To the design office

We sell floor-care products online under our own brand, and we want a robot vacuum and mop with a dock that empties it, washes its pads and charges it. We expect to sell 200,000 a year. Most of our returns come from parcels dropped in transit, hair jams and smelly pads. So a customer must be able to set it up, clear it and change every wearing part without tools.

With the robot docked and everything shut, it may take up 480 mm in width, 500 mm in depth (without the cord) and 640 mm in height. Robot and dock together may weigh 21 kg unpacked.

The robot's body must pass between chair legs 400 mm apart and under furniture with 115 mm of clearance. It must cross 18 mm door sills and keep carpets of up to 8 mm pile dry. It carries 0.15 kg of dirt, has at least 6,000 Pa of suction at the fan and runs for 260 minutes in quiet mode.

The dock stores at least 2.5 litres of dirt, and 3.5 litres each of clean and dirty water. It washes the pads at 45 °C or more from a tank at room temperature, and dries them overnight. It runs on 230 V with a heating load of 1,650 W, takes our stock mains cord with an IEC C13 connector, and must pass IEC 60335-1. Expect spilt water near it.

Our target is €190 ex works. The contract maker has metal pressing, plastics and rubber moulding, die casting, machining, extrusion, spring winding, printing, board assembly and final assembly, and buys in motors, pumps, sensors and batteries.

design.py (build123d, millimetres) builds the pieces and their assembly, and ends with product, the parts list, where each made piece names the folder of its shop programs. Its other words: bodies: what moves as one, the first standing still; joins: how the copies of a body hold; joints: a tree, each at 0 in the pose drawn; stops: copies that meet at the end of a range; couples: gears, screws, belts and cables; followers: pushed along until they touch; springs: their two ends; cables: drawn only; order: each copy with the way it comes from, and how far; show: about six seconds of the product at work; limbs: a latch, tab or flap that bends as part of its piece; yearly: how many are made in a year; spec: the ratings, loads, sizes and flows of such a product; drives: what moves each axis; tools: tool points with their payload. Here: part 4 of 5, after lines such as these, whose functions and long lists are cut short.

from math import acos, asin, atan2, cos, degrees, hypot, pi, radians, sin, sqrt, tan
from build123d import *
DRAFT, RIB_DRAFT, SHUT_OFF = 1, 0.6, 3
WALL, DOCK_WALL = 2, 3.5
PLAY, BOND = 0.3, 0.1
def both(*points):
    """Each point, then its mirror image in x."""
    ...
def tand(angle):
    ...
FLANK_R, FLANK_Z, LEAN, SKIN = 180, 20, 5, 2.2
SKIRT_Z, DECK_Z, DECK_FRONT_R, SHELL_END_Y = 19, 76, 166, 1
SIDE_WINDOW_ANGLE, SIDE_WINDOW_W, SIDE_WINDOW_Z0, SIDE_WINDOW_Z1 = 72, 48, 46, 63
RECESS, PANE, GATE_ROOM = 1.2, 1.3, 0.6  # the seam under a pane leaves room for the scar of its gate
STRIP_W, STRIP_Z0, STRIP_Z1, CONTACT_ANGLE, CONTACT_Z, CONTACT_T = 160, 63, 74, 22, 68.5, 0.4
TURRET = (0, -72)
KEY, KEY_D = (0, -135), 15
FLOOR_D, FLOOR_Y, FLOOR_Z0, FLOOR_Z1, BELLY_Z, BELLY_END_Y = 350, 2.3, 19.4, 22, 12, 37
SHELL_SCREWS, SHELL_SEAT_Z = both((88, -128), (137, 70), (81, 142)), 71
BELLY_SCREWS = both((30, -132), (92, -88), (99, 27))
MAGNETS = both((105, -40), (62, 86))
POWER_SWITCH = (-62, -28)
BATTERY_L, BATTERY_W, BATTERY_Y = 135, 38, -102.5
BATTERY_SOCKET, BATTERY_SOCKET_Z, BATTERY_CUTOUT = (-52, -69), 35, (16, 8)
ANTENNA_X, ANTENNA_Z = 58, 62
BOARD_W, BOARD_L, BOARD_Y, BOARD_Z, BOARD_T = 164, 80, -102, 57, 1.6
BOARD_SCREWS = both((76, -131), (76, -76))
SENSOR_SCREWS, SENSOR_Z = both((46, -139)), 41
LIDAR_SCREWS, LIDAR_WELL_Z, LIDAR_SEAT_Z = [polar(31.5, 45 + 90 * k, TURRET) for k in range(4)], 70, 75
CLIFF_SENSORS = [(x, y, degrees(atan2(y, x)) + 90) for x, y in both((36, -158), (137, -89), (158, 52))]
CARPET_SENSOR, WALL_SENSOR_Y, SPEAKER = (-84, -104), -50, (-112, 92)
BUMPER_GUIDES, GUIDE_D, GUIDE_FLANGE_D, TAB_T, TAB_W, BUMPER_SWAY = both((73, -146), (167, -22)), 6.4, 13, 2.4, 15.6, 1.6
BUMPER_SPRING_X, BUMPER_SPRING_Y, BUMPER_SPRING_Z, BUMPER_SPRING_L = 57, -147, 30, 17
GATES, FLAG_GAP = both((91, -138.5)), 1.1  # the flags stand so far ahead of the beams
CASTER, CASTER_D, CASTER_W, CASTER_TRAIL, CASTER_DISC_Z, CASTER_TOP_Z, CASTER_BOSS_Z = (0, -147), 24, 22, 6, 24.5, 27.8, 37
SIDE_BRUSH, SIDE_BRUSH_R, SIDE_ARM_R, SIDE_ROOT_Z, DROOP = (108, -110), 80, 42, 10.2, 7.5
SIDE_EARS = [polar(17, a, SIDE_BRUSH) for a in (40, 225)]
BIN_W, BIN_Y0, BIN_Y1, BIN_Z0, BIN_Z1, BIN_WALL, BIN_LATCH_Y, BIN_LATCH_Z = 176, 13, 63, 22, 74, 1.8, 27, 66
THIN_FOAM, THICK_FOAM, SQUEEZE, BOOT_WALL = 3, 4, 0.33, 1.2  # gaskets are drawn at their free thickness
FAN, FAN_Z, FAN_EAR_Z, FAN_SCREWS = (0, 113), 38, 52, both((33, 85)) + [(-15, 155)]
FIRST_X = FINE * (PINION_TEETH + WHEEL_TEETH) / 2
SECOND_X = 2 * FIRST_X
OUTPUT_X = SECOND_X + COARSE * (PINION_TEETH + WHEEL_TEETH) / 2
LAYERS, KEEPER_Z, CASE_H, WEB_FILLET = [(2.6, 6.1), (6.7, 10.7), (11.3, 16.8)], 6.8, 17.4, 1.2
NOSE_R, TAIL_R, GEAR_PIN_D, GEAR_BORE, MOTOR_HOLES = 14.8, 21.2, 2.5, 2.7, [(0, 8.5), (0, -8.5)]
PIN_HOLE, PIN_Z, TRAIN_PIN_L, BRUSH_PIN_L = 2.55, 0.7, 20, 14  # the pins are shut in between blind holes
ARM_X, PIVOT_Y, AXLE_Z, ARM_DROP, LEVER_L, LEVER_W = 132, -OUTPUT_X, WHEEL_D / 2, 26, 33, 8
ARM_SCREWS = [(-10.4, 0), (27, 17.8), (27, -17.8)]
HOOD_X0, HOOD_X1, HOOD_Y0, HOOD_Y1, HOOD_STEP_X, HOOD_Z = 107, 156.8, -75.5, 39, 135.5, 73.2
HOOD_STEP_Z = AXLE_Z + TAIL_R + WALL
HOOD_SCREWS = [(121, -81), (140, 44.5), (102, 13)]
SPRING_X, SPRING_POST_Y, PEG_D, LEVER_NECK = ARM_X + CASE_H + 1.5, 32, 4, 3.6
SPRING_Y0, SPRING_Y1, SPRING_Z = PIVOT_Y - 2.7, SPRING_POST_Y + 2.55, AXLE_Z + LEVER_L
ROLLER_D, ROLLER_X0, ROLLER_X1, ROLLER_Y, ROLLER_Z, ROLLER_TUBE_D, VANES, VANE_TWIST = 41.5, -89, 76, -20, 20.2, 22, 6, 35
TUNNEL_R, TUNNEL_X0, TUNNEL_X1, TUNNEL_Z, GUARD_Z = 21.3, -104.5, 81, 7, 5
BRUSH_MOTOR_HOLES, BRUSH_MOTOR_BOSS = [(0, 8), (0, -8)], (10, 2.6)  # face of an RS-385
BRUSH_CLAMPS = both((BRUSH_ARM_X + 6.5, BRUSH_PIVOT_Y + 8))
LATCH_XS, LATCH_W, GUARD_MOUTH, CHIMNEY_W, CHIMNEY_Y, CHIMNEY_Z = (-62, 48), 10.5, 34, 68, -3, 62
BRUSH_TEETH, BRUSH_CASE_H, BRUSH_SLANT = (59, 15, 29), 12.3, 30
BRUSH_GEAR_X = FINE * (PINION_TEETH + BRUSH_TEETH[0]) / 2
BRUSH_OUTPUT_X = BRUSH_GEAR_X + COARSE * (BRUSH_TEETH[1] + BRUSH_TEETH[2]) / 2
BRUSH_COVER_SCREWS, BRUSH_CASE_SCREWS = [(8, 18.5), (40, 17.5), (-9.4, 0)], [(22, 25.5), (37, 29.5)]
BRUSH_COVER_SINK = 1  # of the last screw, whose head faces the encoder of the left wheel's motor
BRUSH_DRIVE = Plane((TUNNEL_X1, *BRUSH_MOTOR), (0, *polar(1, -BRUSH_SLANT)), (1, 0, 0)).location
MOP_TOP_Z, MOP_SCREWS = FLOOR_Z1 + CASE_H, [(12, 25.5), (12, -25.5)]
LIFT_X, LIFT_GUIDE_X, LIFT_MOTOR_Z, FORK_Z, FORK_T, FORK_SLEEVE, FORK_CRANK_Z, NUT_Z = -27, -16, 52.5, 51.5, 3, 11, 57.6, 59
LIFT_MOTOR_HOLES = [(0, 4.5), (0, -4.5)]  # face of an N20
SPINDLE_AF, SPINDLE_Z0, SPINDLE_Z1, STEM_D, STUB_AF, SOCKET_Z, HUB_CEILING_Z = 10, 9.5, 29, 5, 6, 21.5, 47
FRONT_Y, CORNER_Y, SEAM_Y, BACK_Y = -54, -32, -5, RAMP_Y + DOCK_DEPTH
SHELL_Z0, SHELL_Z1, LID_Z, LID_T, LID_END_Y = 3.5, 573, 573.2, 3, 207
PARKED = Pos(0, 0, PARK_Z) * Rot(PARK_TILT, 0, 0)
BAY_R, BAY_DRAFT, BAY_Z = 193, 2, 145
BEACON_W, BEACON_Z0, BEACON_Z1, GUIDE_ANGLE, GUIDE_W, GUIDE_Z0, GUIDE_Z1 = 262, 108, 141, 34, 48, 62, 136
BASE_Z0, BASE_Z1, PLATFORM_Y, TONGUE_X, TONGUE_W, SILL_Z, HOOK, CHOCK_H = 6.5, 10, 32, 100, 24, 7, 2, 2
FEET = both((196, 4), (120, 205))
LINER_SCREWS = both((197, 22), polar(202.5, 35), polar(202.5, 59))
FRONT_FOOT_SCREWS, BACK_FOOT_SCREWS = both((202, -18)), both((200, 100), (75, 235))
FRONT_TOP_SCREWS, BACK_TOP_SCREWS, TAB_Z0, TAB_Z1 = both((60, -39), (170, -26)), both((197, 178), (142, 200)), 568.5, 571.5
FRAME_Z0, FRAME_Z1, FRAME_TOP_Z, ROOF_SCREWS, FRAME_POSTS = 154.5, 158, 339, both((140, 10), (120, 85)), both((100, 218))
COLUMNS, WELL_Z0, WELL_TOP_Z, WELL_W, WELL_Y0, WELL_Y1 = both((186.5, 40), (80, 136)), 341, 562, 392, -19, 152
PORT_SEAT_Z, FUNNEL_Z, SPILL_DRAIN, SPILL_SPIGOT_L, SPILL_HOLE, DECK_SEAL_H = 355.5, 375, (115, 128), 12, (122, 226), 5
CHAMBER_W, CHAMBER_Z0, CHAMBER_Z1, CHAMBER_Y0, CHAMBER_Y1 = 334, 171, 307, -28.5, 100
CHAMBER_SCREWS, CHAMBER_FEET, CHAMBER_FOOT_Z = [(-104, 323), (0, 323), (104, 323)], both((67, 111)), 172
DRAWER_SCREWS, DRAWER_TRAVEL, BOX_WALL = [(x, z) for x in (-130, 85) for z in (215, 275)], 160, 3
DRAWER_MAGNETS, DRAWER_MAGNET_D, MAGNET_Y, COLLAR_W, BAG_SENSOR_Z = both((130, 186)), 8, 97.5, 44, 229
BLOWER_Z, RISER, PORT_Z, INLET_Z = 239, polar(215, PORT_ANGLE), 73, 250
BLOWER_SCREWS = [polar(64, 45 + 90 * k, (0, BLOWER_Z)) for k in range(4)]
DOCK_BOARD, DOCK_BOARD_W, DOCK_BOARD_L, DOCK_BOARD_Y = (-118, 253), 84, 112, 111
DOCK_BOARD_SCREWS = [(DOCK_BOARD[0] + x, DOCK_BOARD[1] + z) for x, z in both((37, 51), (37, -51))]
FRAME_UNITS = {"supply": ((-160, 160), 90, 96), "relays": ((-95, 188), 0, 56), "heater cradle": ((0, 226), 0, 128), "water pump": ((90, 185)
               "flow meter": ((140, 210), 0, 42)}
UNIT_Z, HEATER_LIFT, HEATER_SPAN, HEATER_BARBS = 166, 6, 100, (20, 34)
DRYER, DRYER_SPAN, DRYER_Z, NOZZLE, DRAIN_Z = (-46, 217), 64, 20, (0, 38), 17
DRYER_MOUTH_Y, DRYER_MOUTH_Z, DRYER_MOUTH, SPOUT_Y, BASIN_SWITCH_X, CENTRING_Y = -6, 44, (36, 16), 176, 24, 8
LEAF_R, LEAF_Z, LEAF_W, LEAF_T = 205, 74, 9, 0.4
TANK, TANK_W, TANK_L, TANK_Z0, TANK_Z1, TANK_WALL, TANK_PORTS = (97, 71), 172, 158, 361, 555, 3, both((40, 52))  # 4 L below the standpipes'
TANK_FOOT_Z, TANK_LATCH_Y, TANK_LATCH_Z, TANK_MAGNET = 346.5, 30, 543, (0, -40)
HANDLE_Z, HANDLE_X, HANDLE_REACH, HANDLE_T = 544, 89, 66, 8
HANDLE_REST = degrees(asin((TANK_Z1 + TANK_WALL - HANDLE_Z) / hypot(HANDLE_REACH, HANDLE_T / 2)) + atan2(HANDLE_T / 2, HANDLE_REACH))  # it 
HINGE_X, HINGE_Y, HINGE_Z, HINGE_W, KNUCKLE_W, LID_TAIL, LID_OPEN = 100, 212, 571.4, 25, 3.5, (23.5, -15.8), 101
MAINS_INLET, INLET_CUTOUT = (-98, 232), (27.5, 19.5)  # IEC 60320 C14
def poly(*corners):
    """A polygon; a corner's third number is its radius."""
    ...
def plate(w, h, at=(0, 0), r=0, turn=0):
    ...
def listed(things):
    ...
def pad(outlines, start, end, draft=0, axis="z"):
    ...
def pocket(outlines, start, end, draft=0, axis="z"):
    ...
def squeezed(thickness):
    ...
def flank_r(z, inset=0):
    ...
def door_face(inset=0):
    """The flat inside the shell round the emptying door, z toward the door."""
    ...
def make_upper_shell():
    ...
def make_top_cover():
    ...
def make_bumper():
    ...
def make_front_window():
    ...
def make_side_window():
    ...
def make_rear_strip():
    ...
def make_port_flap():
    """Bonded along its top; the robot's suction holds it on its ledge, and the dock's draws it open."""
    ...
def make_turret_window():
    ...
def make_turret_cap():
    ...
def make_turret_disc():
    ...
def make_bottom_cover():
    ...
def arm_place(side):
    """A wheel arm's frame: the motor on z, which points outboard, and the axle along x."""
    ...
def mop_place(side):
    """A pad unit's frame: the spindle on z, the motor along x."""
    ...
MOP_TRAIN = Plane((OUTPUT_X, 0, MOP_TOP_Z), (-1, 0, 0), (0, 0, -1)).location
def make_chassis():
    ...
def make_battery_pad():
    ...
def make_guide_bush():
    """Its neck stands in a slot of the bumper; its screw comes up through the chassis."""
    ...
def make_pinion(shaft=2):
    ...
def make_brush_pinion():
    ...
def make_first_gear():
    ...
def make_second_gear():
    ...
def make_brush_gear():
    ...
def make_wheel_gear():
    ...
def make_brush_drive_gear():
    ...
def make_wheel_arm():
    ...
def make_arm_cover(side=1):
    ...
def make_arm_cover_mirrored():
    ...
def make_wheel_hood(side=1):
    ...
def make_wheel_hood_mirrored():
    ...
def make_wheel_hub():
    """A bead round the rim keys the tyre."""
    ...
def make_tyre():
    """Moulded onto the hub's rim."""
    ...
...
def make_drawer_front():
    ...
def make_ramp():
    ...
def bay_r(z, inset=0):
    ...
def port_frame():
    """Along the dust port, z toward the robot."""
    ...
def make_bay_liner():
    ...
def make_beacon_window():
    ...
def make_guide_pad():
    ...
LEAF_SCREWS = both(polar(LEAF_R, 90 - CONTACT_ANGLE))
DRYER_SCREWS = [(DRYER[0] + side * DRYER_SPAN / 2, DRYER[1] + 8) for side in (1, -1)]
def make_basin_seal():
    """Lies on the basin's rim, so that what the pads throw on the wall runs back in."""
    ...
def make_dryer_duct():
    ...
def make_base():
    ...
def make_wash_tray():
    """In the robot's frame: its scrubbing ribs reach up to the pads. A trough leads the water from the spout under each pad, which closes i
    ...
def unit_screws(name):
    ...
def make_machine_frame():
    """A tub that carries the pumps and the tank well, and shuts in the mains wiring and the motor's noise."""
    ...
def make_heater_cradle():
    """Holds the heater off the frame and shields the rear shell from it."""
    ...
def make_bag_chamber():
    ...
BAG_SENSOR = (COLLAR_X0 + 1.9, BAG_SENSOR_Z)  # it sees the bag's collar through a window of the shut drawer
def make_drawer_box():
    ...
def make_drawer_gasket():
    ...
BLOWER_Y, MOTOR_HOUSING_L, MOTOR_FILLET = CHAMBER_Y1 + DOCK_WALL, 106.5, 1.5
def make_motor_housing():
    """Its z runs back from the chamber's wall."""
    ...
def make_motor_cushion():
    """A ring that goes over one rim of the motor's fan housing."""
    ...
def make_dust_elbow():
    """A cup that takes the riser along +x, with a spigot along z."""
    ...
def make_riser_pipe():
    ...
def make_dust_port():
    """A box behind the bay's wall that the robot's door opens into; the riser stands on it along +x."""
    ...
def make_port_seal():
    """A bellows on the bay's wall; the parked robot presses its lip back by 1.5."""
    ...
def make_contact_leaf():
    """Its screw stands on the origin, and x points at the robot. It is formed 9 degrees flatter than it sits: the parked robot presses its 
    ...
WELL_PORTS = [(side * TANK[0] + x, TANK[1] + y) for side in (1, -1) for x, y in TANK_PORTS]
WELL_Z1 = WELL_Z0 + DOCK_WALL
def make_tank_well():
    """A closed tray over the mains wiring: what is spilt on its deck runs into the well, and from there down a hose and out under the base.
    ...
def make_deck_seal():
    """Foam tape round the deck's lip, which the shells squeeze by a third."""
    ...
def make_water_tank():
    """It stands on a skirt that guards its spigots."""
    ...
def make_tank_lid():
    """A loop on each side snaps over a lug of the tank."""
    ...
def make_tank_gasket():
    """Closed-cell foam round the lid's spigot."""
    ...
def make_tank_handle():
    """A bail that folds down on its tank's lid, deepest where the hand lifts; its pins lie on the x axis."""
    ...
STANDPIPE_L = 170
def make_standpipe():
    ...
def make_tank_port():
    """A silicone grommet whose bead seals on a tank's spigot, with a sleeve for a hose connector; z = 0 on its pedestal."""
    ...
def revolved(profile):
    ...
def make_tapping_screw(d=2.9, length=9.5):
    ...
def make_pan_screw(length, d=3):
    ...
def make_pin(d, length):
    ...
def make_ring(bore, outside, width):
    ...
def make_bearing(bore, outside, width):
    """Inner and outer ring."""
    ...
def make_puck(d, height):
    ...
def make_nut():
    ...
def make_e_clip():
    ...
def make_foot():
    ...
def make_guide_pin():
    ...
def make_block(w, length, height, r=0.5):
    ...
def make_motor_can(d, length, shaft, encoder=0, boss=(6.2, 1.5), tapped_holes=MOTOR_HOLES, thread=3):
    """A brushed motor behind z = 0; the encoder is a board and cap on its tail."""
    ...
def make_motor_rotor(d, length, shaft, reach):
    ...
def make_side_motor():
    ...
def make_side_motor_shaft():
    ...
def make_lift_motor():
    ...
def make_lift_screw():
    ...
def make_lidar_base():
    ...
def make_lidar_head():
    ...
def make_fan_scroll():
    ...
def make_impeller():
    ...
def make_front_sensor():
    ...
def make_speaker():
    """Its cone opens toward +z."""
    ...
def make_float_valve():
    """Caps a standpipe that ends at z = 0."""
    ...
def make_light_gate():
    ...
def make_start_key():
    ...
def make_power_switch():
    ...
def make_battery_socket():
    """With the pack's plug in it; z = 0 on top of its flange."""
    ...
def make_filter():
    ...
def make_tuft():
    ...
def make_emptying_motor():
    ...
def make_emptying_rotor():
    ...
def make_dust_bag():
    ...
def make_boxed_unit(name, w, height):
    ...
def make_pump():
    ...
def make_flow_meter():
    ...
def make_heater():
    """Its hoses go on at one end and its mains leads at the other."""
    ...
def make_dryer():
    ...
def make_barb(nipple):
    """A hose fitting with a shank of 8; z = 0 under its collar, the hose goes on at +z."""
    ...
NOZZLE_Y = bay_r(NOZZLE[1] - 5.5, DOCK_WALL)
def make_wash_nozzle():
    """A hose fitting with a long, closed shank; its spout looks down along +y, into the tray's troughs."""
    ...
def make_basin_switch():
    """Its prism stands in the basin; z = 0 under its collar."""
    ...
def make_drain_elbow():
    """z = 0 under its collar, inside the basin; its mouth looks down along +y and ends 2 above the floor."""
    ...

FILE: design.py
def make_vent_valve():
    """Caps a standpipe that ends at z = 0."""
    return revolved([(5.55, -6), (7, -6), (7, 2), (3, 9), (1.5, 9), (4, 0), (5.55, 0)])


def make_waste_valve():
    """Caps a standpipe that ends at z = 0; it lets the waste in, and none out when the tank is carried."""
    return revolved([(5.55, -6), (7, -6), (7, 2), (5, 11), (3.5, 11), (4, 0), (5.55, 0)])


def make_mains_inlet():
    """IEC 60320 C14, snap-in; z = 0 under its flange."""
    w, h = [size - 0.2 for size in INLET_CUTOUT]
    with BuildPart() as p:
        pad(plate(w, h, r=2), 0, -20)
        pad(plate(w + 3, h + 3, r=2), 0, 1.5)
        pad([poly((side * (w / 2 - 1), -DOCK_WALL - 0.05), (side * (w / 2 + 0.6), -DOCK_WALL - 0.05), (side * (w / 2 - 0.1), -DOCK_WALL - 6), (side * (w / 2 - 1), -DOCK_WALL - 6)) for side in (1, -1)], -3, 3, 0, "y")
        pocket(poly((-12, 8), (12, 8), (12, -3), (7, -8), (-7, -8), (-12, -3)), 1.5, -15.5)
        pad([plate(2, 4, at) for at in ((-7, 2), (7, 2), (0, -2))], -15.5, -1)
    return p.part


# Where the copies go
SIDES = (1, -1)
FLIP = Rot(180, 0, 0)
TO_BACK, TO_FRONT, TO_RIGHT, TO_LEFT = Rot(-90, 0, 0), Rot(90, 0, 0), Rot(0, 90, 0), Rot(0, -90, 0)
ARMS = [PARKED * arm_place(side) for side in SIDES]
AXLES = [arm * Pos(OUTPUT_X, 0, 0) for arm in ARMS]
MOPS = [PARKED * mop_place(side) for side in SIDES]
TRAINS = ARMS + [mop * MOP_TRAIN for mop in MOPS]
BRUSH = PARKED * BRUSH_DRIVE
BRUSH_OUTPUT = BRUSH * Pos(BRUSH_OUTPUT_X, 0, 0)
ROLLER = BRUSH_OUTPUT * Pos(0, 0, (ROLLER_X0 + ROLLER_X1) / 2 - TUNNEL_X1)
SWIVEL = PARKED * Pos(*CASTER, 0) * Rot(0, 0, 180)
CASTER_AXLE = SWIVEL * Pos(0, CASTER_TRAIL, CASTER_D / 2) * TO_RIGHT
SWEEPERS = [PARKED * Pos(side * SIDE_BRUSH[0], SIDE_BRUSH[1], 0) * Rot(0, 0, -90 + side * 41) for side in SIDES]
SIDE_MOTORS = [PARKED * Pos(side * SIDE_BRUSH[0], SIDE_BRUSH[1], FLOOR_Z1) * Rot(0, 0, 0 if side > 0 else 275) for side in SIDES]
TANKS = [Pos(side * TANK[0], TANK[1], 0) for side in SIDES]
CONTACTS = [PARKED * Rot(0, 0, -side * CONTACT_ANGLE) * Pos(0, flank_r(CONTACT_Z, RECESS - BOND - PANE - CONTACT_T - 0.05), CONTACT_Z) * Rot(LEAN, 0, 0)
            * Plane((0, 0, -CONTACT_H / 2), (0, 0, 1), (0, -1, 0)).location for side in SIDES]
LEAVES = [Pos(x, y, LEAF_Z) * Rot(0, 0, degrees(atan2(-y, -x))) for x, y in LEAF_SCREWS]
MOTOR_AXIS = Pos(0, BLOWER_Y, BLOWER_Z) * TO_BACK
MAIN_BOARD = PARKED * Pos(0, BOARD_Y, BOARD_Z)
CONTROL_BOARD = Plane((DOCK_BOARD[0], DOCK_BOARD_Y, DOCK_BOARD[1]), (-1, 0, 0), (0, 1, 0)).location
UNITS = {name: Pos(*at, UNIT_Z) * Rot(0, 0, turn) for name, (at, turn, span) in FRAME_UNITS.items()}
UPPER_ELBOW = Plane((*RISER, INLET_Z), (0, 0, -1), (0, -1, 0)).location
HEATER, HEATER_Z = UNITS["heater cradle"] * Pos(0, 0, HEATER_LIFT), UNIT_Z + HEATER_LIFT
DRAIN_Y, BASIN_SWITCH_Y = BAY_R - 3.5, sqrt((BAY_R - 1) ** 2 - (BASIN_SWITCH_X - 5.5) ** 2)
TANK_SENSOR = (-TANK[0] + TANK_MAGNET[0], TANK[1] + TANK_MAGNET[1])
BEACON_Y, BEACON_Z = bay_r(BEACON_Z0 + 8, DOCK_WALL), (BEACON_Z0 + BEACON_Z1) / 2
LEVEL_X, LEVEL_Z, CONNECTOR_Z = 140, (TANK_Z0 + 25, TANK_Z1 - 28), PORT_SEAT_Z - 16
WELL_BACKS = [Pos(side * LEVEL_X, WELL_Y1 + DOCK_WALL - (WELL_TOP_Z - DOCK_WALL - z) * tand(DRAFT), z) * Rot(-DRAFT, 0, 0) * TO_BACK for side, z in zip(SIDES, LEVEL_Z)]
WALL_SENSORS = [PARKED * Pos(side * (HOOD_X1 - 30 * tand(RIB_DRAFT)), WALL_SENSOR_Y, FLOOR_Z1 + 30) * Rot(0, side * (90 - RIB_DRAFT), 0) for side in SIDES]
RECEIVER = PARKED * Pos(0, flank_r(CONTACT_Z, SKIN + 0.5), CONTACT_Z) * Rot(LEAN, 0, 0) * TO_FRONT
ANTENNA = PARKED * Pos(ANTENNA_X, BIN_Y0 - 2.6 + (ANTENNA_Z - FLOOR_Z1) * tand(RIB_DRAFT), ANTENNA_Z) * Rot(90 - RIB_DRAFT, 0, 0)
HANDLES = [at * Pos(0, 0, HANDLE_Z) * Rot(-HANDLE_REST, 0, 0) for at in TANKS]


def behind_bin(out):
    """Parallel to the bin's back, z astern."""
    return PARKED * Pos(0, BIN_Y1 - bin_lean(0) + out, 0) * Rot(90 - DRAFT, 0, 0) * Rot(0, 180, 0)


def beside_bin(out):
    """Parallel to the bin's left end, z outboard."""
    return PARKED * Pos(BIN_W / 2 - bin_lean(0) + out, 0, 0) * Rot(0, DRAFT, 0) * Plane.YZ.location


BIN_FLAP_PLACE = beside_bin(-BIN_WALL - BIN_FLAP_T)
INLET_FLAP_PLACE = PARKED * Pos(0, BIN_Y0 + bin_lean(0) + BIN_WALL + BIN_FLAP_T, 0) * Rot(90 + DRAFT, 0, 0)  # parallel to the bin's front, z ahead


def aboard(points, z, turn=Location()):
    return [PARKED * Pos(x, y, z) * turn for x, y in points]


def level(points, z, turn=Location()):
    return [Pos(x, y, z) * turn for x, y in points]


def upright(points, y):
    return [Pos(x, y, z) * TO_BACK for x, z in points]


if __name__ == "__main__":
    screw, big_screw, motor_screw = make_tapping_screw(), make_tapping_screw(3.5, 13), make_pan_screw(5)
    wheel_bearing, pad_bearing, roller_bearing = make_bearing(10, 19, 5), make_bearing(15, 24, 5), make_bearing(8, 16, 5)
    side_window, bush, pinion, first_gear, second_gear = make_side_window(), make_guide_bush(), make_pinion(), make_first_gear(), make_second_gear()
    wheel_arm, wheel_gear, wheel_hub, tyre, wheel_spring = make_wheel_arm(), make_wheel_gear(), make_wheel_hub(), make_tyre(), make_wheel_spring()
    mop_case, spindle_gear, spindle, lift_fork, pad_plate = make_mop_case(), make_spindle_gear(), make_spindle(), make_lift_fork(), make_pad_plate()
    side_brush, tuft, contact, leaf, guide_pad = make_side_brush(), make_tuft(), make_charging_contact(), make_contact_leaf(), make_guide_pad()
    tank, tank_lid, tank_gasket, handle, tank_port = make_water_tank(), make_tank_lid(), make_tank_gasket(), make_tank_handle(), make_tank_port()
    roller_bearings = [BRUSH_OUTPUT * Pos(0, 0, -3), BRUSH_OUTPUT * Pos(0, 0, CAP_X - TUNNEL_X1 - 5)]
    assembly = Compound(children=[
        Location() * make_base(),  # Base-1
        *[at * make_foot() for at in level(FEET, SHELL_Z0)],  # Foot
        Location() * make_ramp(),  # Ramp-1
        PARKED * make_wash_tray(),  # Wash tray-1
        Location() * make_bay_liner(),  # Bay liner-1
        Location() * make_basin_seal(),  # Basin seal-1
        *[at * big_screw for at in level(LINER_SCREWS, BASE_Z0, FLIP)],  # Liner screw
        Location() * make_beacon_window(),  # Beacon window-1
        *[Rot(0, 0, side * (GUIDE_ANGLE - 90)) * guide_pad for side in SIDES],  # Guide pad
        Pos(0, BEACON_Y, BEACON_Z) * TO_BACK * make_block(50, 17, 8),  # Beacon-1
        *[at * leaf for at in LEAVES],  # Contact leaf
        *[at * screw for at in level(LEAF_SCREWS, LEAF_Z + LEAF_T)],  # Leaf screw
        Location() * make_dryer_duct(),  # Dryer duct-1
        Pos(*DRYER, DRYER_Z) * make_dryer(),  # Dryer-1
        *[at * big_screw for at in level(DRYER_SCREWS, DRYER_Z + WALL)],  # Dryer screw
        Pos(NOZZLE[0], NOZZLE_Y, NOZZLE[1]) * TO_BACK * make_wash_nozzle(),  # Wash nozzle-1
        Pos(0, DRAIN_Y, DRAIN_Z) * TO_BACK * make_drain_elbow(),  # Drain fitting-1
        Pos(BASIN_SWITCH_X, BASIN_SWITCH_Y, DRAIN_Z) * TO_BACK * make_basin_switch(),  # Basin level switch-1
        port_frame() * make_dust_port(),  # Dust port-1
        UPPER_ELBOW * make_dust_elbow(),  # Dust elbow-1
        Pos(*RISER, 0) * make_riser_pipe(),  # Riser pipe-1
        port_frame() * make_port_seal(),  # Port seal-1
        Location() * make_machine_frame(),  # Machine frame-1
        *[at * screw for at in level(ROOF_SCREWS, FRAME_Z1)],  # Roof screw
        *[at * big_screw for at in level(FRAME_POSTS, FRAME_Z1)],  # Frame screw
        UNITS["supply"] * make_boxed_unit("supply", 52, 30),  # Power supply-1
        UNITS["relays"] * make_boxed_unit("relays", 40, 24),  # Relay module-1
        UNITS["heater cradle"] * make_heater_cradle(),  # Heater cradle-1
        HEATER * make_heater(),  # Flow heater-1
        *[HEATER * at * big_screw for at in level(both((HEATER_SPAN / 2, 0)), WALL)],  # Heater screw
        UNITS["flow meter"] * make_flow_meter(),  # Flow meter-1
        UNITS["water pump"] * make_pump(),  # Water pump-1
        UNITS["air pump"] * make_pump(),  # Air pump-1
        *[at * big_screw for name in FRAME_UNITS for at in level(unit_screws(name), UNIT_Z + WALL)],  # Unit screw
        Location() * make_drawer_release(),  # Drawer release-1
        Location() * make_bag_chamber(),  # Bag chamber-1
        upright([BAG_SENSOR], BLOWER_Y)[0] * make_block(10, 14, 5),  # Bag sensor-1
        *[at * big_screw for at in level(CHAMBER_FEET, CHAMBER_FOOT_Z + DOCK_WALL)],  # Chamber screw
        Pos(0, CHAMBER_Y0, 0) * TO_FRONT * make_drawer_gasket(),  # Drawer gasket-1
        *[MOTOR_AXIS * at * make_motor_cushion() for at in (Location(), Pos(0, 0, 40) * FLIP)],  # Motor cushion
        MOTOR_AXIS * Pos(0, 0, 3.2) * make_emptying_motor(),  # Emptying motor-1
        MOTOR_AXIS * Pos(0, 0, 3.2) * make_emptying_rotor(),  # Emptying impeller-1
        MOTOR_AXIS * make_motor_housing(),  # Motor housing-1
        *[at * big_screw for at in upright(BLOWER_SCREWS, BLOWER_Y + 15)],  # Motor housing screw
        CONTROL_BOARD * make_dock_board(),  # Dock board-1
        *[at * screw for at in upright(DOCK_BOARD_SCREWS, DOCK_BOARD_Y + BOARD_T)],  # Dock board screw
        Location() * make_tank_well(),  # Tank well-1
        *[at * big_screw for at in level(COLUMNS, WELL_Z1)],  # Well screw
        Location() * make_deck_seal(),  # Deck seal-1
        Pos(*TANK_SENSOR, WELL_Z0) * FLIP * make_block(10, 14, 4),  # Tank sensor-1
        *[at * tank_port for at in level(WELL_PORTS[1:], PORT_SEAT_Z)],  # Tank port
        *[at * make_barb(5) for at in level(WELL_PORTS[1::2], CONNECTOR_Z, FLIP)],  # Hose connector
        Pos(*WELL_PORTS[2], CONNECTOR_Z) * FLIP * make_barb(7.4),  # Waste connector-1
        *[at * make_block(30, 18, 5) for at in WELL_BACKS],  # Level sensor
        Location() * make_front_shell(),  # Front shell-1
        *[at * big_screw for at in level(FRONT_FOOT_SCREWS, SHELL_Z0, FLIP) + level(FRONT_TOP_SCREWS, TAB_Z1) + upright(CHAMBER_SCREWS, CHAMBER_Y0 + DOCK_WALL)],  # Front shell screw
        Location() * make_rear_shell(),  # Rear shell-1
        *[at * big_screw for at in level(BACK_FOOT_SCREWS, SHELL_Z0, FLIP) + level(BACK_TOP_SCREWS, TAB_Z1)],  # Rear shell screw
        Pos(MAINS_INLET[0], BACK_Y, MAINS_INLET[1]) * TO_BACK * make_mains_inlet(),  # Mains inlet-1
        Location() * make_lid(),  # Lid-1
        Location() * make_lid_liner(),  # Lid liner-1
        *[Pos(side * HINGE_X - 16, HINGE_Y, HINGE_Z) * TO_RIGHT * make_pin(3, 32) for side in SIDES],  # Hinge pin
        Location() * make_drawer_front(),  # Drawer front-1
        Location() * make_drawer_box(),  # Drawer box-1
        *[Pos(x, box_face(z - 3) + BOX_WALL, z) * TO_BACK * big_screw for x, z in DRAWER_SCREWS],  # Drawer screw
        *[at * make_puck(DRAWER_MAGNET_D, 4) for at in upright(DRAWER_MAGNETS, MAGNET_Y - 4)],  # Drawer magnet
        *[at * make_puck(DRAWER_MAGNET_D, 4) for at in upright(DRAWER_MAGNETS, MAGNET_Y)],  # Chamber magnet
        Location() * make_dust_bag(),  # Dust bag-1
        TANKS[0] * tank,  # Clean water tank-1
        TANKS[1] * tank,  # Dirty water tank-1
        *[at * tank_lid for at in TANKS],  # Tank lid
        *[at * Pos(0, 0, TANK_Z1 - 5) * tank_gasket for at in TANKS],  # Tank gasket
        *[at * handle for at in HANDLES],  # Tank handle
        *[at * Pos(side * (HANDLE_X - 4.5), 0, HANDLE_Z) * Rot(0, side * 90, 0) * make_pin(4, 8) for at in TANKS for side in SIDES],  # Handle pin
        *[at * make_standpipe() for at in level(WELL_PORTS[:1] + WELL_PORTS[2:], TANK_Z0 + TANK_WALL)],  # Standpipe
        Pos(*WELL_PORTS[1], TANK_Z0 + TANK_WALL) * make_ring(5, 11, 12),  # Tank valve-1
        Pos(*WELL_PORTS[3], TANK_Z0 + TANK_WALL + STANDPIPE_L) * make_float_valve(),  # Float valve-1
        Pos(*WELL_PORTS[0], TANK_Z0 + TANK_WALL + STANDPIPE_L) * make_vent_valve(),  # Vent valve-1
        Pos(*WELL_PORTS[2], TANK_Z0 + TANK_WALL + STANDPIPE_L) * make_waste_valve(),  # Waste valve-1
        Pos(*TANK_SENSOR, TANK_FOOT_Z + 0.5) * make_puck(6, 3),  # Tank magnet-1
        PARKED * make_chassis(),  # Chassis-1
        PARKED * make_bottom_cover(),  # Bottom cover-1
        *[at * screw for at in aboard(BELLY_SCREWS, FLOOR_Z0 - WALL, FLIP)],  # Bottom cover screw
        PARKED * Pos(0, BATTERY_Y, BELLY_Z + WALL) * make_block(BATTERY_L, BATTERY_W, BATTERY_W, 3),  # Battery-1
        *[PARKED * Pos(side * BATTERY_L / 2, BATTERY_Y, 36) * Rot(0, side * 90, 0) * make_battery_pad() for side in SIDES],  # Battery pad
        PARKED * Pos(*BATTERY_SOCKET, BATTERY_SOCKET_Z) * make_battery_socket(),  # Battery socket-1
        ANTENNA * make_block(34, 12, 0.6),  # Antenna-1
        PARKED * make_upper_shell(),  # Upper shell-1
        *[at * screw for at in aboard(SHELL_SCREWS, SHELL_SEAT_Z + WALL)],  # Upper shell screw
        *[at * make_puck(6, 3) for at in aboard(MAGNETS, DECK_Z - 3)],  # Shell magnet
        PARKED * make_top_cover(),  # Top cover-1
        *[at * make_puck(6, 2) for at in aboard(MAGNETS, DECK_Z)],  # Cover magnet
        PARKED * Pos(*KEY, 0) * make_start_key(),  # Start key-1
        PARKED * Pos(*POWER_SWITCH, DECK_Z) * make_power_switch(),  # Power switch-1
        PARKED * make_rear_strip(),  # Rear window strip-1
        *[at * contact for at in CONTACTS],  # Charging contact
        RECEIVER * make_block(24, 9, 3),  # Dock receiver-1
        PARKED * make_port_flap(),  # Port flap-1
        PARKED * Pos(*TURRET, 0) * make_lidar_base(),  # Lidar base-1
        PARKED * Pos(*TURRET, 0) * make_lidar_head(),  # Lidar head-1

        PARKED * Pos(*TURRET, 0) * make_turret_window(),  # Turret window-1
        *[at * screw for at in aboard(LIDAR_SCREWS, LIDAR_SEAT_Z + 3)],  # Lidar screw
        PARKED * Pos(*TURRET, 0) * make_turret_cap(),  # Turret cap-1
        PARKED * Pos(*TURRET, 0) * make_turret_disc(),  # Turret disc-1
        PARKED * make_bumper(),  # Bumper-1
        PARKED * make_front_window(),  # Front window-1
        *[PARKED * Rot(0, 0, side * SIDE_WINDOW_ANGLE) * side_window for side in SIDES],  # Side window
        *[at * bush for at in aboard(BUMPER_GUIDES, FLOOR_Z1)],  # Guide bush
        *[at * screw for at in aboard(BUMPER_GUIDES, FLOOR_Z0, FLIP)],  # Guide screw
        *[at * make_bumper_spring() for at in aboard(both((BUMPER_SPRING_X, BUMPER_SPRING_Y)), BUMPER_SPRING_Z, TO_FRONT)],  # Bumper spring
        *[at * make_light_gate() for at in aboard(GATES, FLOOR_Z1)],  # Bumper light gate
        PARKED * make_front_sensor(),  # Front 3D sensor-1
        *[at * screw for at in aboard(SENSOR_SCREWS, SENSOR_Z + WALL)],  # Sensor screw
        *[PARKED * Pos(x, y, FLOOR_Z1) * Rot(0, 0, turn) * make_block(16, 7, 10) for x, y, turn in CLIFF_SENSORS],  # Cliff sensor
        *[at * make_block(10, 14, 5) for at in WALL_SENSORS],  # Wall sensor
        PARKED * Pos(*CARPET_SENSOR, FLOOR_Z1) * make_puck(16, 12),  # Carpet sensor-1
        PARKED * Pos(*SPEAKER, FLOOR_Z1) * FLIP * make_speaker(),  # Speaker-1
        MAIN_BOARD * make_main_board(),  # Main board-1
        *[at * screw for at in aboard(BOARD_SCREWS, BOARD_Z + BOARD_T)],  # Board screw
        SWIVEL * make_caster_fork(),  # Caster fork-1
        CASTER_AXLE * make_caster_roller(),  # Caster roller-1
        CASTER_AXLE * Pos(0, 0, -14) * make_pin(3, 28),  # Caster axle-1
        SWIVEL * Pos(0, 0, CASTER_BOSS_Z + PLAY) * make_ring(3.2, 9, 0.8),  # Caster washer-1
        SWIVEL * Pos(0, 0, CASTER_BOSS_Z + PLAY + 0.8) * screw,  # Caster screw-1
        *[at * wheel_arm for at in ARMS],  # Wheel arm
        ARMS[0] * make_arm_cover(),  # Left arm cover-1
        ARMS[1] * make_arm_cover_mirrored(),  # Right arm cover-1
        *[at * Pos(x, y, CASE_H + WALL) * screw for at in ARMS for x, y in ARM_SCREWS],  # Arm screw
        *[at * make_motor_can(24.4, 30.8, 2, 3) for at in ARMS],  # Wheel motor
        *[at * make_motor_rotor(24.4, 30.8, 2, 6.6) for at in ARMS],  # Wheel rotor
        *[at * make_motor_can(24.4, 30.8, 2) for at in TRAINS[2:]],  # Pad motor
        *[at * make_motor_rotor(24.4, 30.8, 2, 6.6) for at in TRAINS[2:]],  # Pad rotor
        *[at * Pos(x, y, WALL) * motor_screw for at in TRAINS for x, y in MOTOR_HOLES],  # Motor screw
        *[at * pinion for at in TRAINS],  # Pinion
        *[at * Pos(FIRST_X, 0, 0) * first_gear for at in TRAINS],  # First gear
        *[at * Pos(SECOND_X, 0, 0) * second_gear for at in TRAINS],  # Second gear
        *[at * Pos(x, 0, PIN_Z) * make_pin(GEAR_PIN_D, TRAIN_PIN_L) for at in TRAINS for x in (FIRST_X, SECOND_X)],  # Gear pin
        *[at * wheel_gear for at in AXLES],  # Wheel gear
        *[at * Pos(0, 0, -3) * wheel_bearing[0] for at in AXLES],  # Wheel bearing inner ring
        *[at * Pos(0, 0, -3) * wheel_bearing[1] for at in AXLES],  # Wheel bearing outer ring
        *[at * wheel_hub for at in AXLES],  # Wheel hub
        *[at * tyre for at in AXLES],  # Tyre
        *[at * Pos(0, 0, -13) * FLIP * screw for at in AXLES],  # Wheel screw
        PARKED * make_wheel_hood(),  # Left wheel hood-1
        PARKED * make_wheel_hood_mirrored(),  # Right wheel hood-1
        *[at * screw for at in aboard(both(*HOOD_SCREWS), FLOOR_Z1 + WALL)],  # Hood screw
        *[at * wheel_spring for at in aboard(both((SPRING_X, SPRING_Y0)), SPRING_Z, TO_BACK)],  # Wheel spring
        *[at * make_block(9, 10, 6) for at in aboard(both((SPRING_X - 2, PIVOT_Y - LEVER_W / 2 - 5.5)), HOOD_STEP_Z)],  # Wheel drop switch
        PARKED * make_brush_housing(),  # Brush housing-1
        PARKED * make_brush_guard(),  # Brush guard-1
        PARKED * Pos(0, ROLLER_Y + GUARD_MOUTH / 2, 0) * make_scraper(),  # Scraper-1
        *[at * make_pivot_clamp() for at in aboard(BRUSH_CLAMPS, FLOOR_Z1)],  # Pivot clamp
        *[at * screw for at in aboard(BRUSH_CLAMPS, FLOOR_Z1 + WALL)],  # Clamp screw
        PARKED * make_inlet_boot(),  # Inlet boot-1
        BRUSH * make_brush_gear_case(),  # Brush gear case-1
        BRUSH * make_brush_gear_cover(),  # Brush gear cover-1
        *[BRUSH * Pos(x, y, BRUSH_CASE_H + WALL - sink) * screw for (x, y), sink in zip(BRUSH_COVER_SCREWS, (0, 0, BRUSH_COVER_SINK))],  # Gear cover screw
        *[BRUSH * Pos(x, y, WALL) * screw for x, y in BRUSH_CASE_SCREWS],  # Gear case screw
        BRUSH * make_motor_can(27.7, 38, 2.3, 0, BRUSH_MOTOR_BOSS, BRUSH_MOTOR_HOLES, 2.5),  # Brush motor-1
        *[BRUSH * at * make_pan_screw(5, 2.5) for at in level(BRUSH_MOTOR_HOLES, WALL)],  # Brush motor screw
        BRUSH * make_motor_rotor(27.7, 38, 2.3, 12),  # Brush rotor-1
        BRUSH * Pos(0, 0, 5.6) * make_brush_pinion(),  # Brush pinion-1
        BRUSH * Pos(BRUSH_GEAR_X, 0, 0) * make_brush_gear(),  # Brush gear-1
        BRUSH * Pos(BRUSH_GEAR_X, 0, PIN_Z) * make_pin(GEAR_PIN_D, BRUSH_PIN_L),  # Brush gear pin-1
        BRUSH_OUTPUT * make_brush_drive_gear(),  # Brush drive gear-1
        *[at * roller_bearing[0] for at in roller_bearings],  # Roller bearing inner ring
        *[at * roller_bearing[1] for at in roller_bearings],  # Roller bearing outer ring
        ROLLER * make_roller_tube(),  # Roller tube-1
        ROLLER * make_roller_sleeve(),  # Roller sleeve-1
        ROLLER * Pos(0, 0, ROLLER_L / 2 - 2) * make_drive_plug(),  # Drive plug-1
        ROLLER * FLIP * Pos(0, 0, ROLLER_L / 2 - 2) * make_idle_plug(),  # Idle plug-1
        PARKED * make_bearing_cap(),  # Bearing cap-1
        *[at * make_side_motor() for at in SIDE_MOTORS],  # Side brush motor
        *[at * screw for at in aboard(both(*SIDE_EARS), FLOOR_Z1 + WALL)],  # Side motor screw
        *[at * Pos(0, 0, FLOOR_Z1) * make_side_motor_shaft() for at in SWEEPERS],  # Side brush shaft
        *[at * side_brush for at in SWEEPERS],  # Side brush
        *[at * droop_frame(120 * k) * tuft for at in SWEEPERS for k in range(3)],  # Bristle tuft
        *[at * Pos(0, 0, 8.5) * make_puck(6, 3) for at in SWEEPERS],  # Side brush magnet
        PARKED * make_dust_bin(),  # Dust bin-1
        PARKED * make_bin_lid(),  # Bin lid-1
        PARKED * Pos(0, 0, BIN_Z1 - THIN_FOAM) * make_bin_lid_gasket(),  # Bin lid gasket-1
        PARKED * Pos(0, FILTER_Y, BIN_Z0 + BIN_WALL) * make_filter(),  # Filter-1
        *[behind_bin(face - THIN_FOAM) * make_filter_gasket() for face in (-BIN_WALL, squeezed(THIN_FOAM))],  # Filter gasket
        BIN_FLAP_PLACE * make_bin_flap(),  # Bin flap-1
        INLET_FLAP_PLACE * make_inlet_flap(),  # Inlet flap-1
        beside_bin(squeezed(THIN_FOAM) - THIN_FOAM) * make_side_gasket(),  # Side gasket-1
        PARKED * door_face(squeezed(THIN_FOAM)) * make_door_gasket(),  # Door gasket-1
        PARKED * make_fan_duct(),  # Fan duct-1
        PARKED * make_emptying_duct(),  # Emptying duct-1
        PARKED * Pos(*FAN, FAN_Z) * make_fan_gasket(),  # Fan gasket-1
        PARKED * Pos(*FAN, 0) * make_fan_scroll(),  # Fan scroll-1
        PARKED * Pos(*FAN, 0) * make_impeller(),  # Fan impeller-1
        *[at * screw for at in aboard(FAN_SCREWS, FAN_EAR_Z + WALL)],  # Fan screw
        PARKED * make_exhaust_duct(),  # Exhaust duct-1
        PARKED * Pos(0, 0, EXHAUST_TOP_Z - THICK_FOAM) * make_muffler(),  # Muffler-1
        *[at * mop_case for at in TRAINS[2:]],  # Pad gear case
        *[at * Pos(x, y, MOP_TOP_Z) * screw for at in MOPS for x, y in MOP_SCREWS],  # Pad case screw
        *[at * Rot(0, 0, 180) * spindle_gear for at in MOPS],  # Spindle gear
        *[at * Pos(0, 0, MOP_TOP_Z - WALL) * pad_bearing[0] for at in MOPS],  # Spindle bearing inner ring
        *[at * Pos(0, 0, MOP_TOP_Z - WALL) * pad_bearing[1] for at in MOPS],  # Spindle bearing outer ring
        *[at * spindle for at in MOPS],  # Spindle
        *[at * Pos(0, 0, SPINDLE_Z1) * make_pad_spring() for at in MOPS],  # Pad spring
        *[at * Pos(0, 0, CLIP_Z) * make_e_clip() for at in MOPS],  # Spindle clip
        *[at * Pos(0, 0, SOCKET_Z) * make_puck(6, 3) for at in MOPS],  # Spindle magnet
        *[at * pad_plate for at in MOPS],  # Pad plate
        *[at * make_pad_stub() for at in MOPS],  # Pad stub
        *[at * make_mop_pad() for at in MOPS],  # Mop pad
        *[at * Pos(LIFT_X, 0, LIFT_MOTOR_Z) * make_lift_motor() for at in MOPS],  # Lift motor
        *[at * Pos(LIFT_X, 0, LIFT_MOTOR_Z) * make_lift_screw() for at in MOPS],  # Lift screw
        *[at * Pos(LIFT_X + x, y, LIFT_MOTOR_Z + WALL) * make_pan_screw(4, 1.6) for at in MOPS for x, y in LIFT_MOTOR_HOLES],  # Lift motor screw
        *[at * lift_fork for at in MOPS],  # Lift fork
        *[at * Pos(LIFT_X, 0, NUT_Z) * make_nut() for at in MOPS],  # Lift nut
        *[at * Pos(LIFT_GUIDE_X, 0, FORK_Z) * make_guide_pin() for at in MOPS],  # Lift guide pin
    ])


def made(folder, material, finish, **more):
    return {"folder": folder, "material": material, "finish": finish, **more}


def bought(name, finish, grams, material=None, **more):
    return {"bought": name, "finish": finish, "grams": grams, **({"material": material} if material else {}), **more}


def tapped(points, z0, z1, d=3, pitch=0.5):
    return [{"male": False, "d": d, "pitch": pitch, "from": [x, y, z0], "to": [x, y, z1]} for x, y in points]


WHITE, GREY, DARK, BLACK, INNER, GEAR = "#f2f3f5 plastic", "#6d757c plastic", "#0c0e11 plastic", "#1d1e20 plastic", "#c9ccd0 plastic", "#eee9da plastic"
SCREW, BIG_SCREW = {"bought": "TAPPING 2.9x9.5"}, {"bought": "TAPPING 3.5x13"}
WHEEL_MOTOR, PAD_MOTOR = "brushed DC motor RK-370 14.4 V 5 W with Hall encoder and EMI capacitors", "brushed DC motor RK-370 14.4 V 7 W with EMI capacitors"
BRUSH_MOTOR_NAME, SIDE_MOTOR = "brushed DC motor RS-385 14.4 V 12 W with EMI capacitors", "geared DC motor 14.4 V 1 W, 50:1, with EMI capacitors"
LIFT_MOTOR, LIDAR = "geared DC motor N20 5 V 0.6 W with Hall encoder, EMI capacitors and M4 lead screw", "dToF lidar 360 degrees 5 V 1.5 W with brushless motor and angle encoder"
BLOWER_NAME = "vacuum motor 230 V 650 W with impeller, thermal cut-out and EMI filter"
FAN_NAME = "brushless fan motor 14.4 V 45 W 7100 Pa with scroll, driver and Hall speed encoder"

pieces = {
    "Base": made("base", "PC-ABS V0", WHITE), "Ramp": made("ramp", "ABS", WHITE), "Wash tray": made("wash_tray", "ABS", INNER),
    "Bay liner": made("bay_liner", "PC-ABS V0", "#4a5055 plastic"), "Beacon window": made("beacon_window", "PC", DARK), "Guide pad": made("guide_pad", "ABS", "#8b9196 plastic"),
    "Contact leaf": made("contact_leaf", "phosphor bronze", "nickel", flexible=True),
    "Dust port": made("dust_port", "ABS", BLACK), "Dust elbow": made("dust_elbow", "TPE", "black rubber"), "Riser pipe": made("riser_pipe", "ABS", BLACK), "Port seal": made("port_seal", "rubber EPDM", "dark grey rubber"),
    "Machine frame": made("machine_frame", "PC-ABS V0", INNER), "Bag chamber": made("bag_chamber", "PC-ABS V0", INNER), "Drawer gasket": made("drawer_gasket", "foam", "dark grey foam"),
    "Motor cushion": made("motor_cushion", "rubber EPDM", "black rubber"), "Motor housing": made("motor_housing", "PA6-GF30 V0", BLACK), "Dock board": made("dock_board", "FR4", "green"),
    "Dryer duct": made("dryer_duct", "PC-ABS V0", BLACK), "Heater cradle": made("heater_cradle", "PA6-GF30 V0", BLACK), "Drawer release": made("drawer_release", "acetal (POM)", "#8b9196 plastic"),
    "Tank well": made("tank_well", "PC-ABS V0", WHITE), "Tank port": made("tank_port", "silicone", "grey rubber"),
    "Front shell": made("front_shell", "PC-ABS V0", WHITE), "Rear shell": made("rear_shell", "PC-ABS V0", "#9a9da1 plastic"), "Lid": made("lid", "PC-ABS", "#8e9296 plastic"),
    "Lid liner": made("lid_liner", "PC-ABS", WHITE), "Drawer front": made("drawer_front", "PC-ABS", WHITE), "Drawer box": made("drawer_box", "ABS", INNER),
    "Clean water tank": made("water_tank", "ABS", "#b9d3ea plastic"), "Dirty water tank": made("water_tank", "ABS", "#3a3d42 plastic"), "Tank lid": made("tank_lid", "ABS", INNER),
    "Tank gasket": made("tank_gasket", "foam", "dark grey foam"), "Tank handle": made("tank_handle", "PA6-GF30", GREY), "Standpipe": made("standpipe", "ABS", INNER),
    "Chassis": made("chassis", "PC-ABS", WHITE), "Bottom cover": made("bottom_cover", "ABS", WHITE), "Upper shell": made("upper_shell", "ABS", WHITE),
    "Top cover": made("top_cover", "ABS", "#59646d plastic"), "Bumper": made("bumper", "ABS", WHITE), "Guide bush": made("guide_bush", "acetal (POM)", GEAR),
    "Front window": made("front_window", "PC", "#1f252a plastic"), "Side window": made("side_window", "PC", DARK), "Rear window strip": made("rear_strip", "PC", "#2c3034 plastic"),
    "Port flap": made("port_flap", "rubber EPDM", "white rubber"), "Charging contact": made("charging_contact", "brass C260", "nickel"),
    "Turret window": made("turret_window", "PC", DARK), "Turret cap": made("turret_cap", "PC-ABS", "#d9dde1 plastic"), "Turret disc": made("turret_disc", "PC-ABS", GREY),
    "Main board": made("main_board", "FR4", "green"),
    "Caster fork": made("caster_fork", "acetal (POM)", WHITE), "Caster roller": made("caster_roller", "PA6", "#83878c plastic"),
    "Wheel arm": made("wheel_arm", "PC-ABS", GREY), "Left arm cover": made("arm_cover", "PA6-GF30", GREY), "Right arm cover": made("arm_cover_mirrored", "PA6-GF30", GREY),
    "Left wheel hood": made("wheel_hood", "PC-ABS", BLACK), "Right wheel hood": made("wheel_hood_mirrored", "PC-ABS", BLACK),
    "Pinion": made("pinion", "PA6-GF30", BLACK), "First gear": made("first_gear", "acetal (POM)", GEAR), "Second gear": made("second_gear", "PA6-GF30", "#b7a98a plastic"),
    "Wheel gear": made("wheel_gear", "acetal (POM)", GEAR), "Wheel hub": made("wheel_hub", "ABS", INNER), "Tyre": made("tyre", "TPE", "dark grey rubber"),
    "Wheel spring": made("wheel_spring", "spring steel", "zinc steel"), "Pad spring": made("pad_spring", "stainless steel 304", "stainless steel"), "Bumper spring": made("bumper_spring", "stainless steel 304", "stainless steel"),
    "Brush housing": made("brush_housing", "ABS", GREY), "Brush guard": made("brush_guard", "ABS", INNER), "Pivot clamp": made("pivot_clamp", "acetal (POM)", GEAR), "Inlet boot": made("inlet_boot", "silicone", "grey rubber"),
    "Scraper": made("scraper", "rubber EPDM", "dark grey rubber"), "Bin flap": made("bin_flap", "rubber EPDM", "grey rubber"), "Inlet flap": made("inlet_flap", "rubber EPDM", "grey rubber"),
    "Brush gear case": made("brush_gear_case", "PC-ABS", GREY), "Brush gear cover": made("brush_gear_cover", "PC-ABS", GREY), "Brush pinion": made("brush_pinion", "PA6-GF30", BLACK),
    "Brush gear": made("brush_gear", "acetal (POM)", GEAR), "Brush drive gear": made("brush_drive_gear", "PA6-GF30", "#b7a98a plastic"),
    "Roller tube": made("roller_tube", "ABS", BLACK), "Roller sleeve": made("roller_sleeve", "rubber EPDM", "#3b4a5c rubber"), "Drive plug": made("drive_plug", "ABS", INNER),
    "Idle plug": made("idle_plug", "ABS", INNER), "Bearing cap": made("bearing_cap", "ABS", INNER), "Side brush": made("side_brush", "PA6", WHITE),
    "Dust bin": made("dust_bin", "ABS", "clear"), "Bin lid": made("bin_lid", "ABS", "clear"), "Fan duct": made("fan_duct", "PC-ABS", GREY), "Emptying duct": made("emptying_duct", "PC-ABS", GREY),
    "Exhaust duct": made("exhaust_duct", "rubber EPDM", "black rubber"),
    **{name: made(name.lower().replace(" ", "_"), "foam", "dark grey foam") for name in ("Fan gasket", "Bin lid gasket", "Filter gasket", "Side gasket", "Door gasket", "Battery pad", "Muffler")},
    "Pad gear case": made("mop_case", "PC-ABS", GREY), "Spindle gear": made("spindle_gear", "acetal (POM)", GEAR), "Spindle": made("spindle", "stainless steel 304", "stainless steel"),
    "Lift fork": made("lift_fork", "acetal (POM)", GEAR), "Pad plate": made("pad_plate", "ABS", INNER), "Pad stub": made("pad_stub", "stainless steel 430", "stainless steel"), "Mop pad": made("mop_pad", "fabric", "#b4b7ba fabric"),
    **{name + " screw": SCREW for name in ("Leaf", "Roof", "Dock board", "Bottom cover", "Upper shell", "Lidar", "Guide", "Sensor", "Board", "Caster", "Arm", "Wheel", "Hood", "Clamp", "Gear cover", "Gear case", "Side motor", "Fan", "Pad case")},
    **{name + " screw": BIG_SCREW for name in ("Liner", "Dryer", "Frame", "Unit", "Heater", "Chamber", "Motor housing", "Well", "Front shell", "Rear shell", "Drawer")},
    # the machine screws come with a locking patch
    "Brush motor screw": {"bought": "ISO7045 M2.5x5"}, "Lift motor screw": {"bought": "ISO7045 M1.6x4"},
    "Motor screw": {"bought": "ISO7045 M3x5"}, "Lift nut": {"bought": "ISO4032 M4"}, "Spindle clip": {"bought": "DIN6799 4"},
    "Gear pin": {"bought": "ISO2338 2.5x20"}, "Brush gear pin": {"bought": "ISO2338 2.5x14"}, "Handle pin": bought("knurled pin 4 x 8", "stainless steel", 0.8, "stainless steel 304"),
    "Shell magnet": {"bought": "MAGNET 6x3"}, "Cover magnet": {"bought": "MAGNET 6x2"}, "Spindle magnet": {"bought": "MAGNET 6x3"}, "Side brush magnet": {"bought": "MAGNET 6x3"}, "Foot": {"bought": "FOOT 16x3.5"},
    **{f"{name} bearing {ring} ring": {"bought": "BEARING " + size} for name, size in (("Wheel", "6800"), ("Spindle", "6802"), ("Roller", "688")) for ring in ("inner", "outer")},
    "Hinge pin": bought("knurled pin 3 x 32", "stainless steel", 1.8, "stainless steel 304"), "Caster axle": bought("knurled pin 3 x 28", "steel", 1.5, "steel"), "Caster washer": bought("large washer ISO 7093 M3", "zinc steel", 0.4, "steel"), "Lift guide pin": bought("flat-head pin 3 x 30 with knurled end", "zinc steel", 1.8, "steel"),
    "Wheel motor": bought(WHEEL_MOTOR, "zinc steel", 42, threads=tapped(MOTOR_HOLES, 0, -4)), "Wheel rotor": bought(WHEEL_MOTOR, "copper", 17),
    "Pad motor": bought(PAD_MOTOR, "zinc steel", 37, threads=tapped(MOTOR_HOLES, 0, -4)), "Pad rotor": bought(PAD_MOTOR, "copper", 17),
    "Brush motor": bought(BRUSH_MOTOR_NAME, "zinc steel", 55, threads=tapped(BRUSH_MOTOR_HOLES, 0, -4, 2.5, 0.45)), "Brush rotor": bought(BRUSH_MOTOR_NAME, "copper", 27),
    "Side brush motor": bought(SIDE_MOTOR, "zinc steel", 40), "Side brush shaft": bought(SIDE_MOTOR, "steel", 5, "steel"),
    "Lift motor": bought(LIFT_MOTOR, "brass", 12, threads=tapped(LIFT_MOTOR_HOLES, 0, -2.6, 1.6, 0.35)), "Lift screw": bought(LIFT_MOTOR, "steel", 2, threads=[{"male": True, "d": 4, "pitch": 0.7, "from": [0, 0, 0.1], "to": [0, 0, 19]}]),
    "Lidar base": bought(LIDAR, BLACK, 50), "Lidar head": bought(LIDAR, DARK, 35), "Fan scroll": bought(FAN_NAME, WHITE, 125), "Fan impeller": bought(FAN_NAME, BLACK, 35),
    "Battery": bought("Li-ion battery pack 4S2P 18650, 14.8 V 5.2 Ah, with protection and thermistor", "#2d6fc2 plastic", 420),
    "Front 3D sensor": bought("structured-light 3D sensor 5 V 1 W", BLACK, 38), "Cliff sensor": bought("infrared cliff sensor 3.3 V", BLACK, 2), "Wall sensor": bought("infrared wall sensor 3.3 V", BLACK, 2),
    "Carpet sensor": bought("ultrasonic carpet sensor 5 V", "aluminium", 5), "Bumper light gate": bought("slotted photo-interrupter 3.3 V", BLACK, 1), "Wheel drop switch": bought("reflective infrared proximity switch 3.3 V", BLACK, 1),
    "Dock receiver": bought("infrared transceiver module 3.3 V, one-wire serial", BLACK, 1), "Start key": bought("capacitive touch key 3.3 V with LED", GREY, 2), "Power switch": bought("slide switch 30 V 0.5 A", "red plastic", 2),
    "Speaker": bought("speaker 28 mm 8 ohm 1 W", BLACK, 9), "Filter": bought("pleated E11 filter 100 x 47 x 10", "white paper", 12), "Bristle tuft": bought("nylon bristle tuft 53 mm", "#dcdde0 plastic", 0.3, "PA6", flexible=True),
    "Emptying motor": bought(BLOWER_NAME, "zinc steel", 790), "Emptying impeller": bought(BLOWER_NAME, "aluminium", 360), "Dust bag": bought("nonwoven dust bag 3 L with card collar", "white fabric", 30, "fabric"),
    "Power supply": bought("enclosed power supply 230 V to 20 V 6 A with fuse", BLACK, 260), "Relay module": bought("enclosed relay module, 2 x 230 V 16 A, 20 V coils, with mains fuse and terminals", "#2d6fc2 plastic", 95),
    "Flow heater": bought("flow heater 230 V 1650 W with thermistor, thermostat, thermal fuse and earth stud", "aluminium", 290),
    "Water pump": bought("diaphragm water pump 20 V 5 W, 0.7 L/min, with EMI capacitors", WHITE, 115), "Air pump": bought("diaphragm vacuum pump 20 V 8 W with 15 kPa relief valve and EMI capacitors", WHITE, 125),
    "Dryer": bought("drying fan 20 V 3 W with PTC heater 20 V 35 W, thermostat and thermal fuse", BLACK, 180), "Beacon": bought("infrared beacon and transceiver module 3.3 V, one-wire serial", BLACK, 8),
    "Level sensor": bought("capacitive level sensor 3.3 V", BLACK, 4), "Wash nozzle": bought("barbed side-outlet nozzle 8 mm", WHITE, 1, "ABS"), "Drain fitting": bought("barbed pick-up elbow 9 mm", WHITE, 2, "ABS"),
    "Hose connector": bought("barbed connector 8 to 5 mm", WHITE, 1, "PP"), "Waste connector": bought("barbed connector 8 to 7 mm", WHITE, 1, "PP"), "Vent valve": bought("duckbill air inlet valve for 11 mm pipe", WHITE, 1, "ABS"),
    "Float valve": bought("overflow float valve for 11 mm pipe", WHITE, 3, "ABS"), "Tank valve": bought("spring check valve cartridge 11 mm, opens at 15 kPa", WHITE, 2, "ABS"), "Mains inlet": bought("mains inlet IEC 60320 C14, 250 V 10 A, snap-in", BLACK, 9, "PA6"),
    "Drawer magnet": {"bought": "MAGNET 8x4"}, "Chamber magnet": {"bought": "MAGNET 8x4"}, "Tank magnet": {"bought": "MAGNET 6x3"},
    "Basin level switch": bought("optical liquid level switch 3.3 V", BLACK, 4), "Tank sensor": bought("Hall switch 3.3 V", BLACK, 1), "Bag sensor": bought("reflective infrared proximity switch 3.3 V", BLACK, 1),
    "Flow meter": bought("turbine flow meter 0.1 to 1 L/min with Hall output 3.3 V", WHITE, 20), "Waste valve": bought("duckbill non-return cap for 11 mm pipe, 7 mm bore", WHITE, 1, "ABS"),
    "Deck seal": bought("self-adhesive closed-cell foam tape 3 x 5", "dark grey foam", 2, "foam"), "Basin seal": bought("self-adhesive closed-cell foam tape 4 x 5", "dark grey foam", 1, "foam"),
    "Battery socket": bought("panel connector, 5 poles, 8 A, keyed, snap-in, with its plug", WHITE, 3, "PA6"), "Antenna": bought("self-adhesive 2.4 GHz antenna with U.FL lead", BLACK, 1),
}


def n(name, *numbers):
    return [f"{name}-{k}" for k in numbers or (1,)]


def every(name, count):
    return n(name, *range(1, count + 1))


def nth(name, k, each):
    """The copies of the kth unit, if each unit has so many."""
    return n(name, *range((k - 1) * each + 1, k * each + 1))


def ones(*names, k=1):
    return [f"{name}-{k}" for name in names]


def point(place, x=0, y=0, z=0):
    return list((place * Pos(x, y, z)).position)


def way(place, x=0, y=0, z=1):
    return list((place * Pos(x, y, z)).position - place.position)


def hinge(name, on, place, **more):
    return {"name": name, "type": "hinge", "on": on, "moves": name, "at": point(place), "axis": way(place), **more}


def slide(name, on, place, travel, start=0, **more):
    return {"name": name, "type": "slide", "on": on, "moves": name, "at": point(place), "axis": way(place), "range": [start, travel], **more}


def put(copies, direction=None, travel=40):
    return {"put": listed(copies), **({"from": list(direction), "travel": travel} if direction else {})}


def along(copies, frame, *moves):
    return {"put": listed(copies), "path": [way(frame, *move) for move in moves]}


def group(name, steps, direction, travel):
    return [{"group": name, "steps": steps}, put("@" + name, direction, travel)]


def mesh(follower, driver, ratio, *between):
    return {"follows": follower, "drive": driver, "ratio": ratio, "between": list(between)}


UP, DOWN, AHEAD, ASTERN, PORT, STARBOARD = [way(PARKED, *v) for v in ((0, 0, 1), (0, 0, -1), (0, -1, 0), (0, 1, 0), (1, 0, 0), (-1, 0, 0))]
ABOVE, BELOW, FRONT, BACK = (0, 0, 1), (0, 0, -1), (0, -1, 0), (0, 1, 0)
HANDS = ((1, "left"), (2, "right"))

bodies = {
    "dock": ["Base-1"],
    "lid": ones("Lid", "Lid liner"), "emptying fan": ["Emptying impeller-1"],
    "drawer": ones("Drawer front", "Drawer box", "Dust bag") + every("Drawer magnet", 2) + every("Drawer screw", 4),
    "drawer release": ["Drawer release-1"],
    "clean tank": ones("Clean water tank", "Tank lid", "Tank gasket", "Standpipe", "Tank valve", "Vent valve") + nth("Handle pin", 1, 2),
    "dirty tank": ones("Dirty water tank", "Float valve", "Waste valve", "Tank magnet") + ones("Tank lid", "Tank gasket", k=2) + n("Standpipe", 2, 3) + nth("Handle pin", 2, 2),
    "clean tank handle": ["Tank handle-1"], "dirty tank handle": ["Tank handle-2"],
    "robot": ones("Chassis", "Bottom cover", "Battery", "Upper shell", "Start key", "Power switch", "Rear window strip", "Dock receiver", "Port flap", "Lidar base", "Turret window", "Turret cap", "Turret disc",
                  "Front 3D sensor", "Carpet sensor", "Speaker", "Main board", "Left wheel hood", "Right wheel hood", "Fan duct", "Emptying duct", "Fan gasket", "Fan scroll", "Muffler", "Dust bin", "Bin lid", "Filter", "Top cover",
                  "Bin lid gasket", "Bin flap", "Inlet flap", "Side gasket", "Door gasket", "Exhaust duct", "Battery socket", "Antenna")
    + [c for name, count in (("Bottom cover screw", 6), ("Upper shell screw", 6), ("Shell magnet", 4), ("Cover magnet", 4), ("Charging contact", 2), ("Lidar screw", 4), ("Guide bush", 4), ("Guide screw", 4), ("Bumper spring", 2),
                             ("Bumper light gate", 2), ("Sensor screw", 2), ("Cliff sensor", 6), ("Wall sensor", 2), ("Board screw", 4), ("Hood screw", 6), ("Wheel spring", 2), ("Wheel drop switch", 2),
                             ("Pivot clamp", 2), ("Clamp screw", 2), ("Side brush motor", 2), ("Side motor screw", 4), ("Fan screw", 3), ("Pad gear case", 2), ("Pad case screw", 4), ("Pad motor", 2),
                             ("Spindle bearing outer ring", 2), ("Lift motor", 2), ("Lift motor screw", 4), ("Lift guide pin", 2), ("Filter gasket", 2), ("Battery pad", 2)) for c in every(name, count)] + n("Motor screw", 5, 6, 7, 8) + n("Gear pin", 5, 6, 7, 8),
    "bumper": ones("Bumper", "Front window") + every("Side window", 2),
    "lidar": ["Lidar head-1"], "fan": ["Fan impeller-1"],
    "caster swivel": ones("Caster fork", "Caster axle", "Caster washer", "Caster screw"), "caster roller": ["Caster roller-1"],
    "brush float": ones("Brush housing", "Brush guard", "Brush gear case", "Brush gear cover", "Brush motor", "Brush gear pin", "Bearing cap", "Scraper", "Inlet boot")
    + every("Gear cover screw", 3) + every("Gear case screw", 2) + every("Brush motor screw", 2) + every("Roller bearing outer ring", 2),
    "main brush": ones("Roller tube", "Roller sleeve", "Drive plug", "Idle plug", "Brush drive gear") + every("Roller bearing inner ring", 2),
    "brush gear": ["Brush gear-1"], "brush rotor": ones("Brush rotor", "Brush pinion"),
}
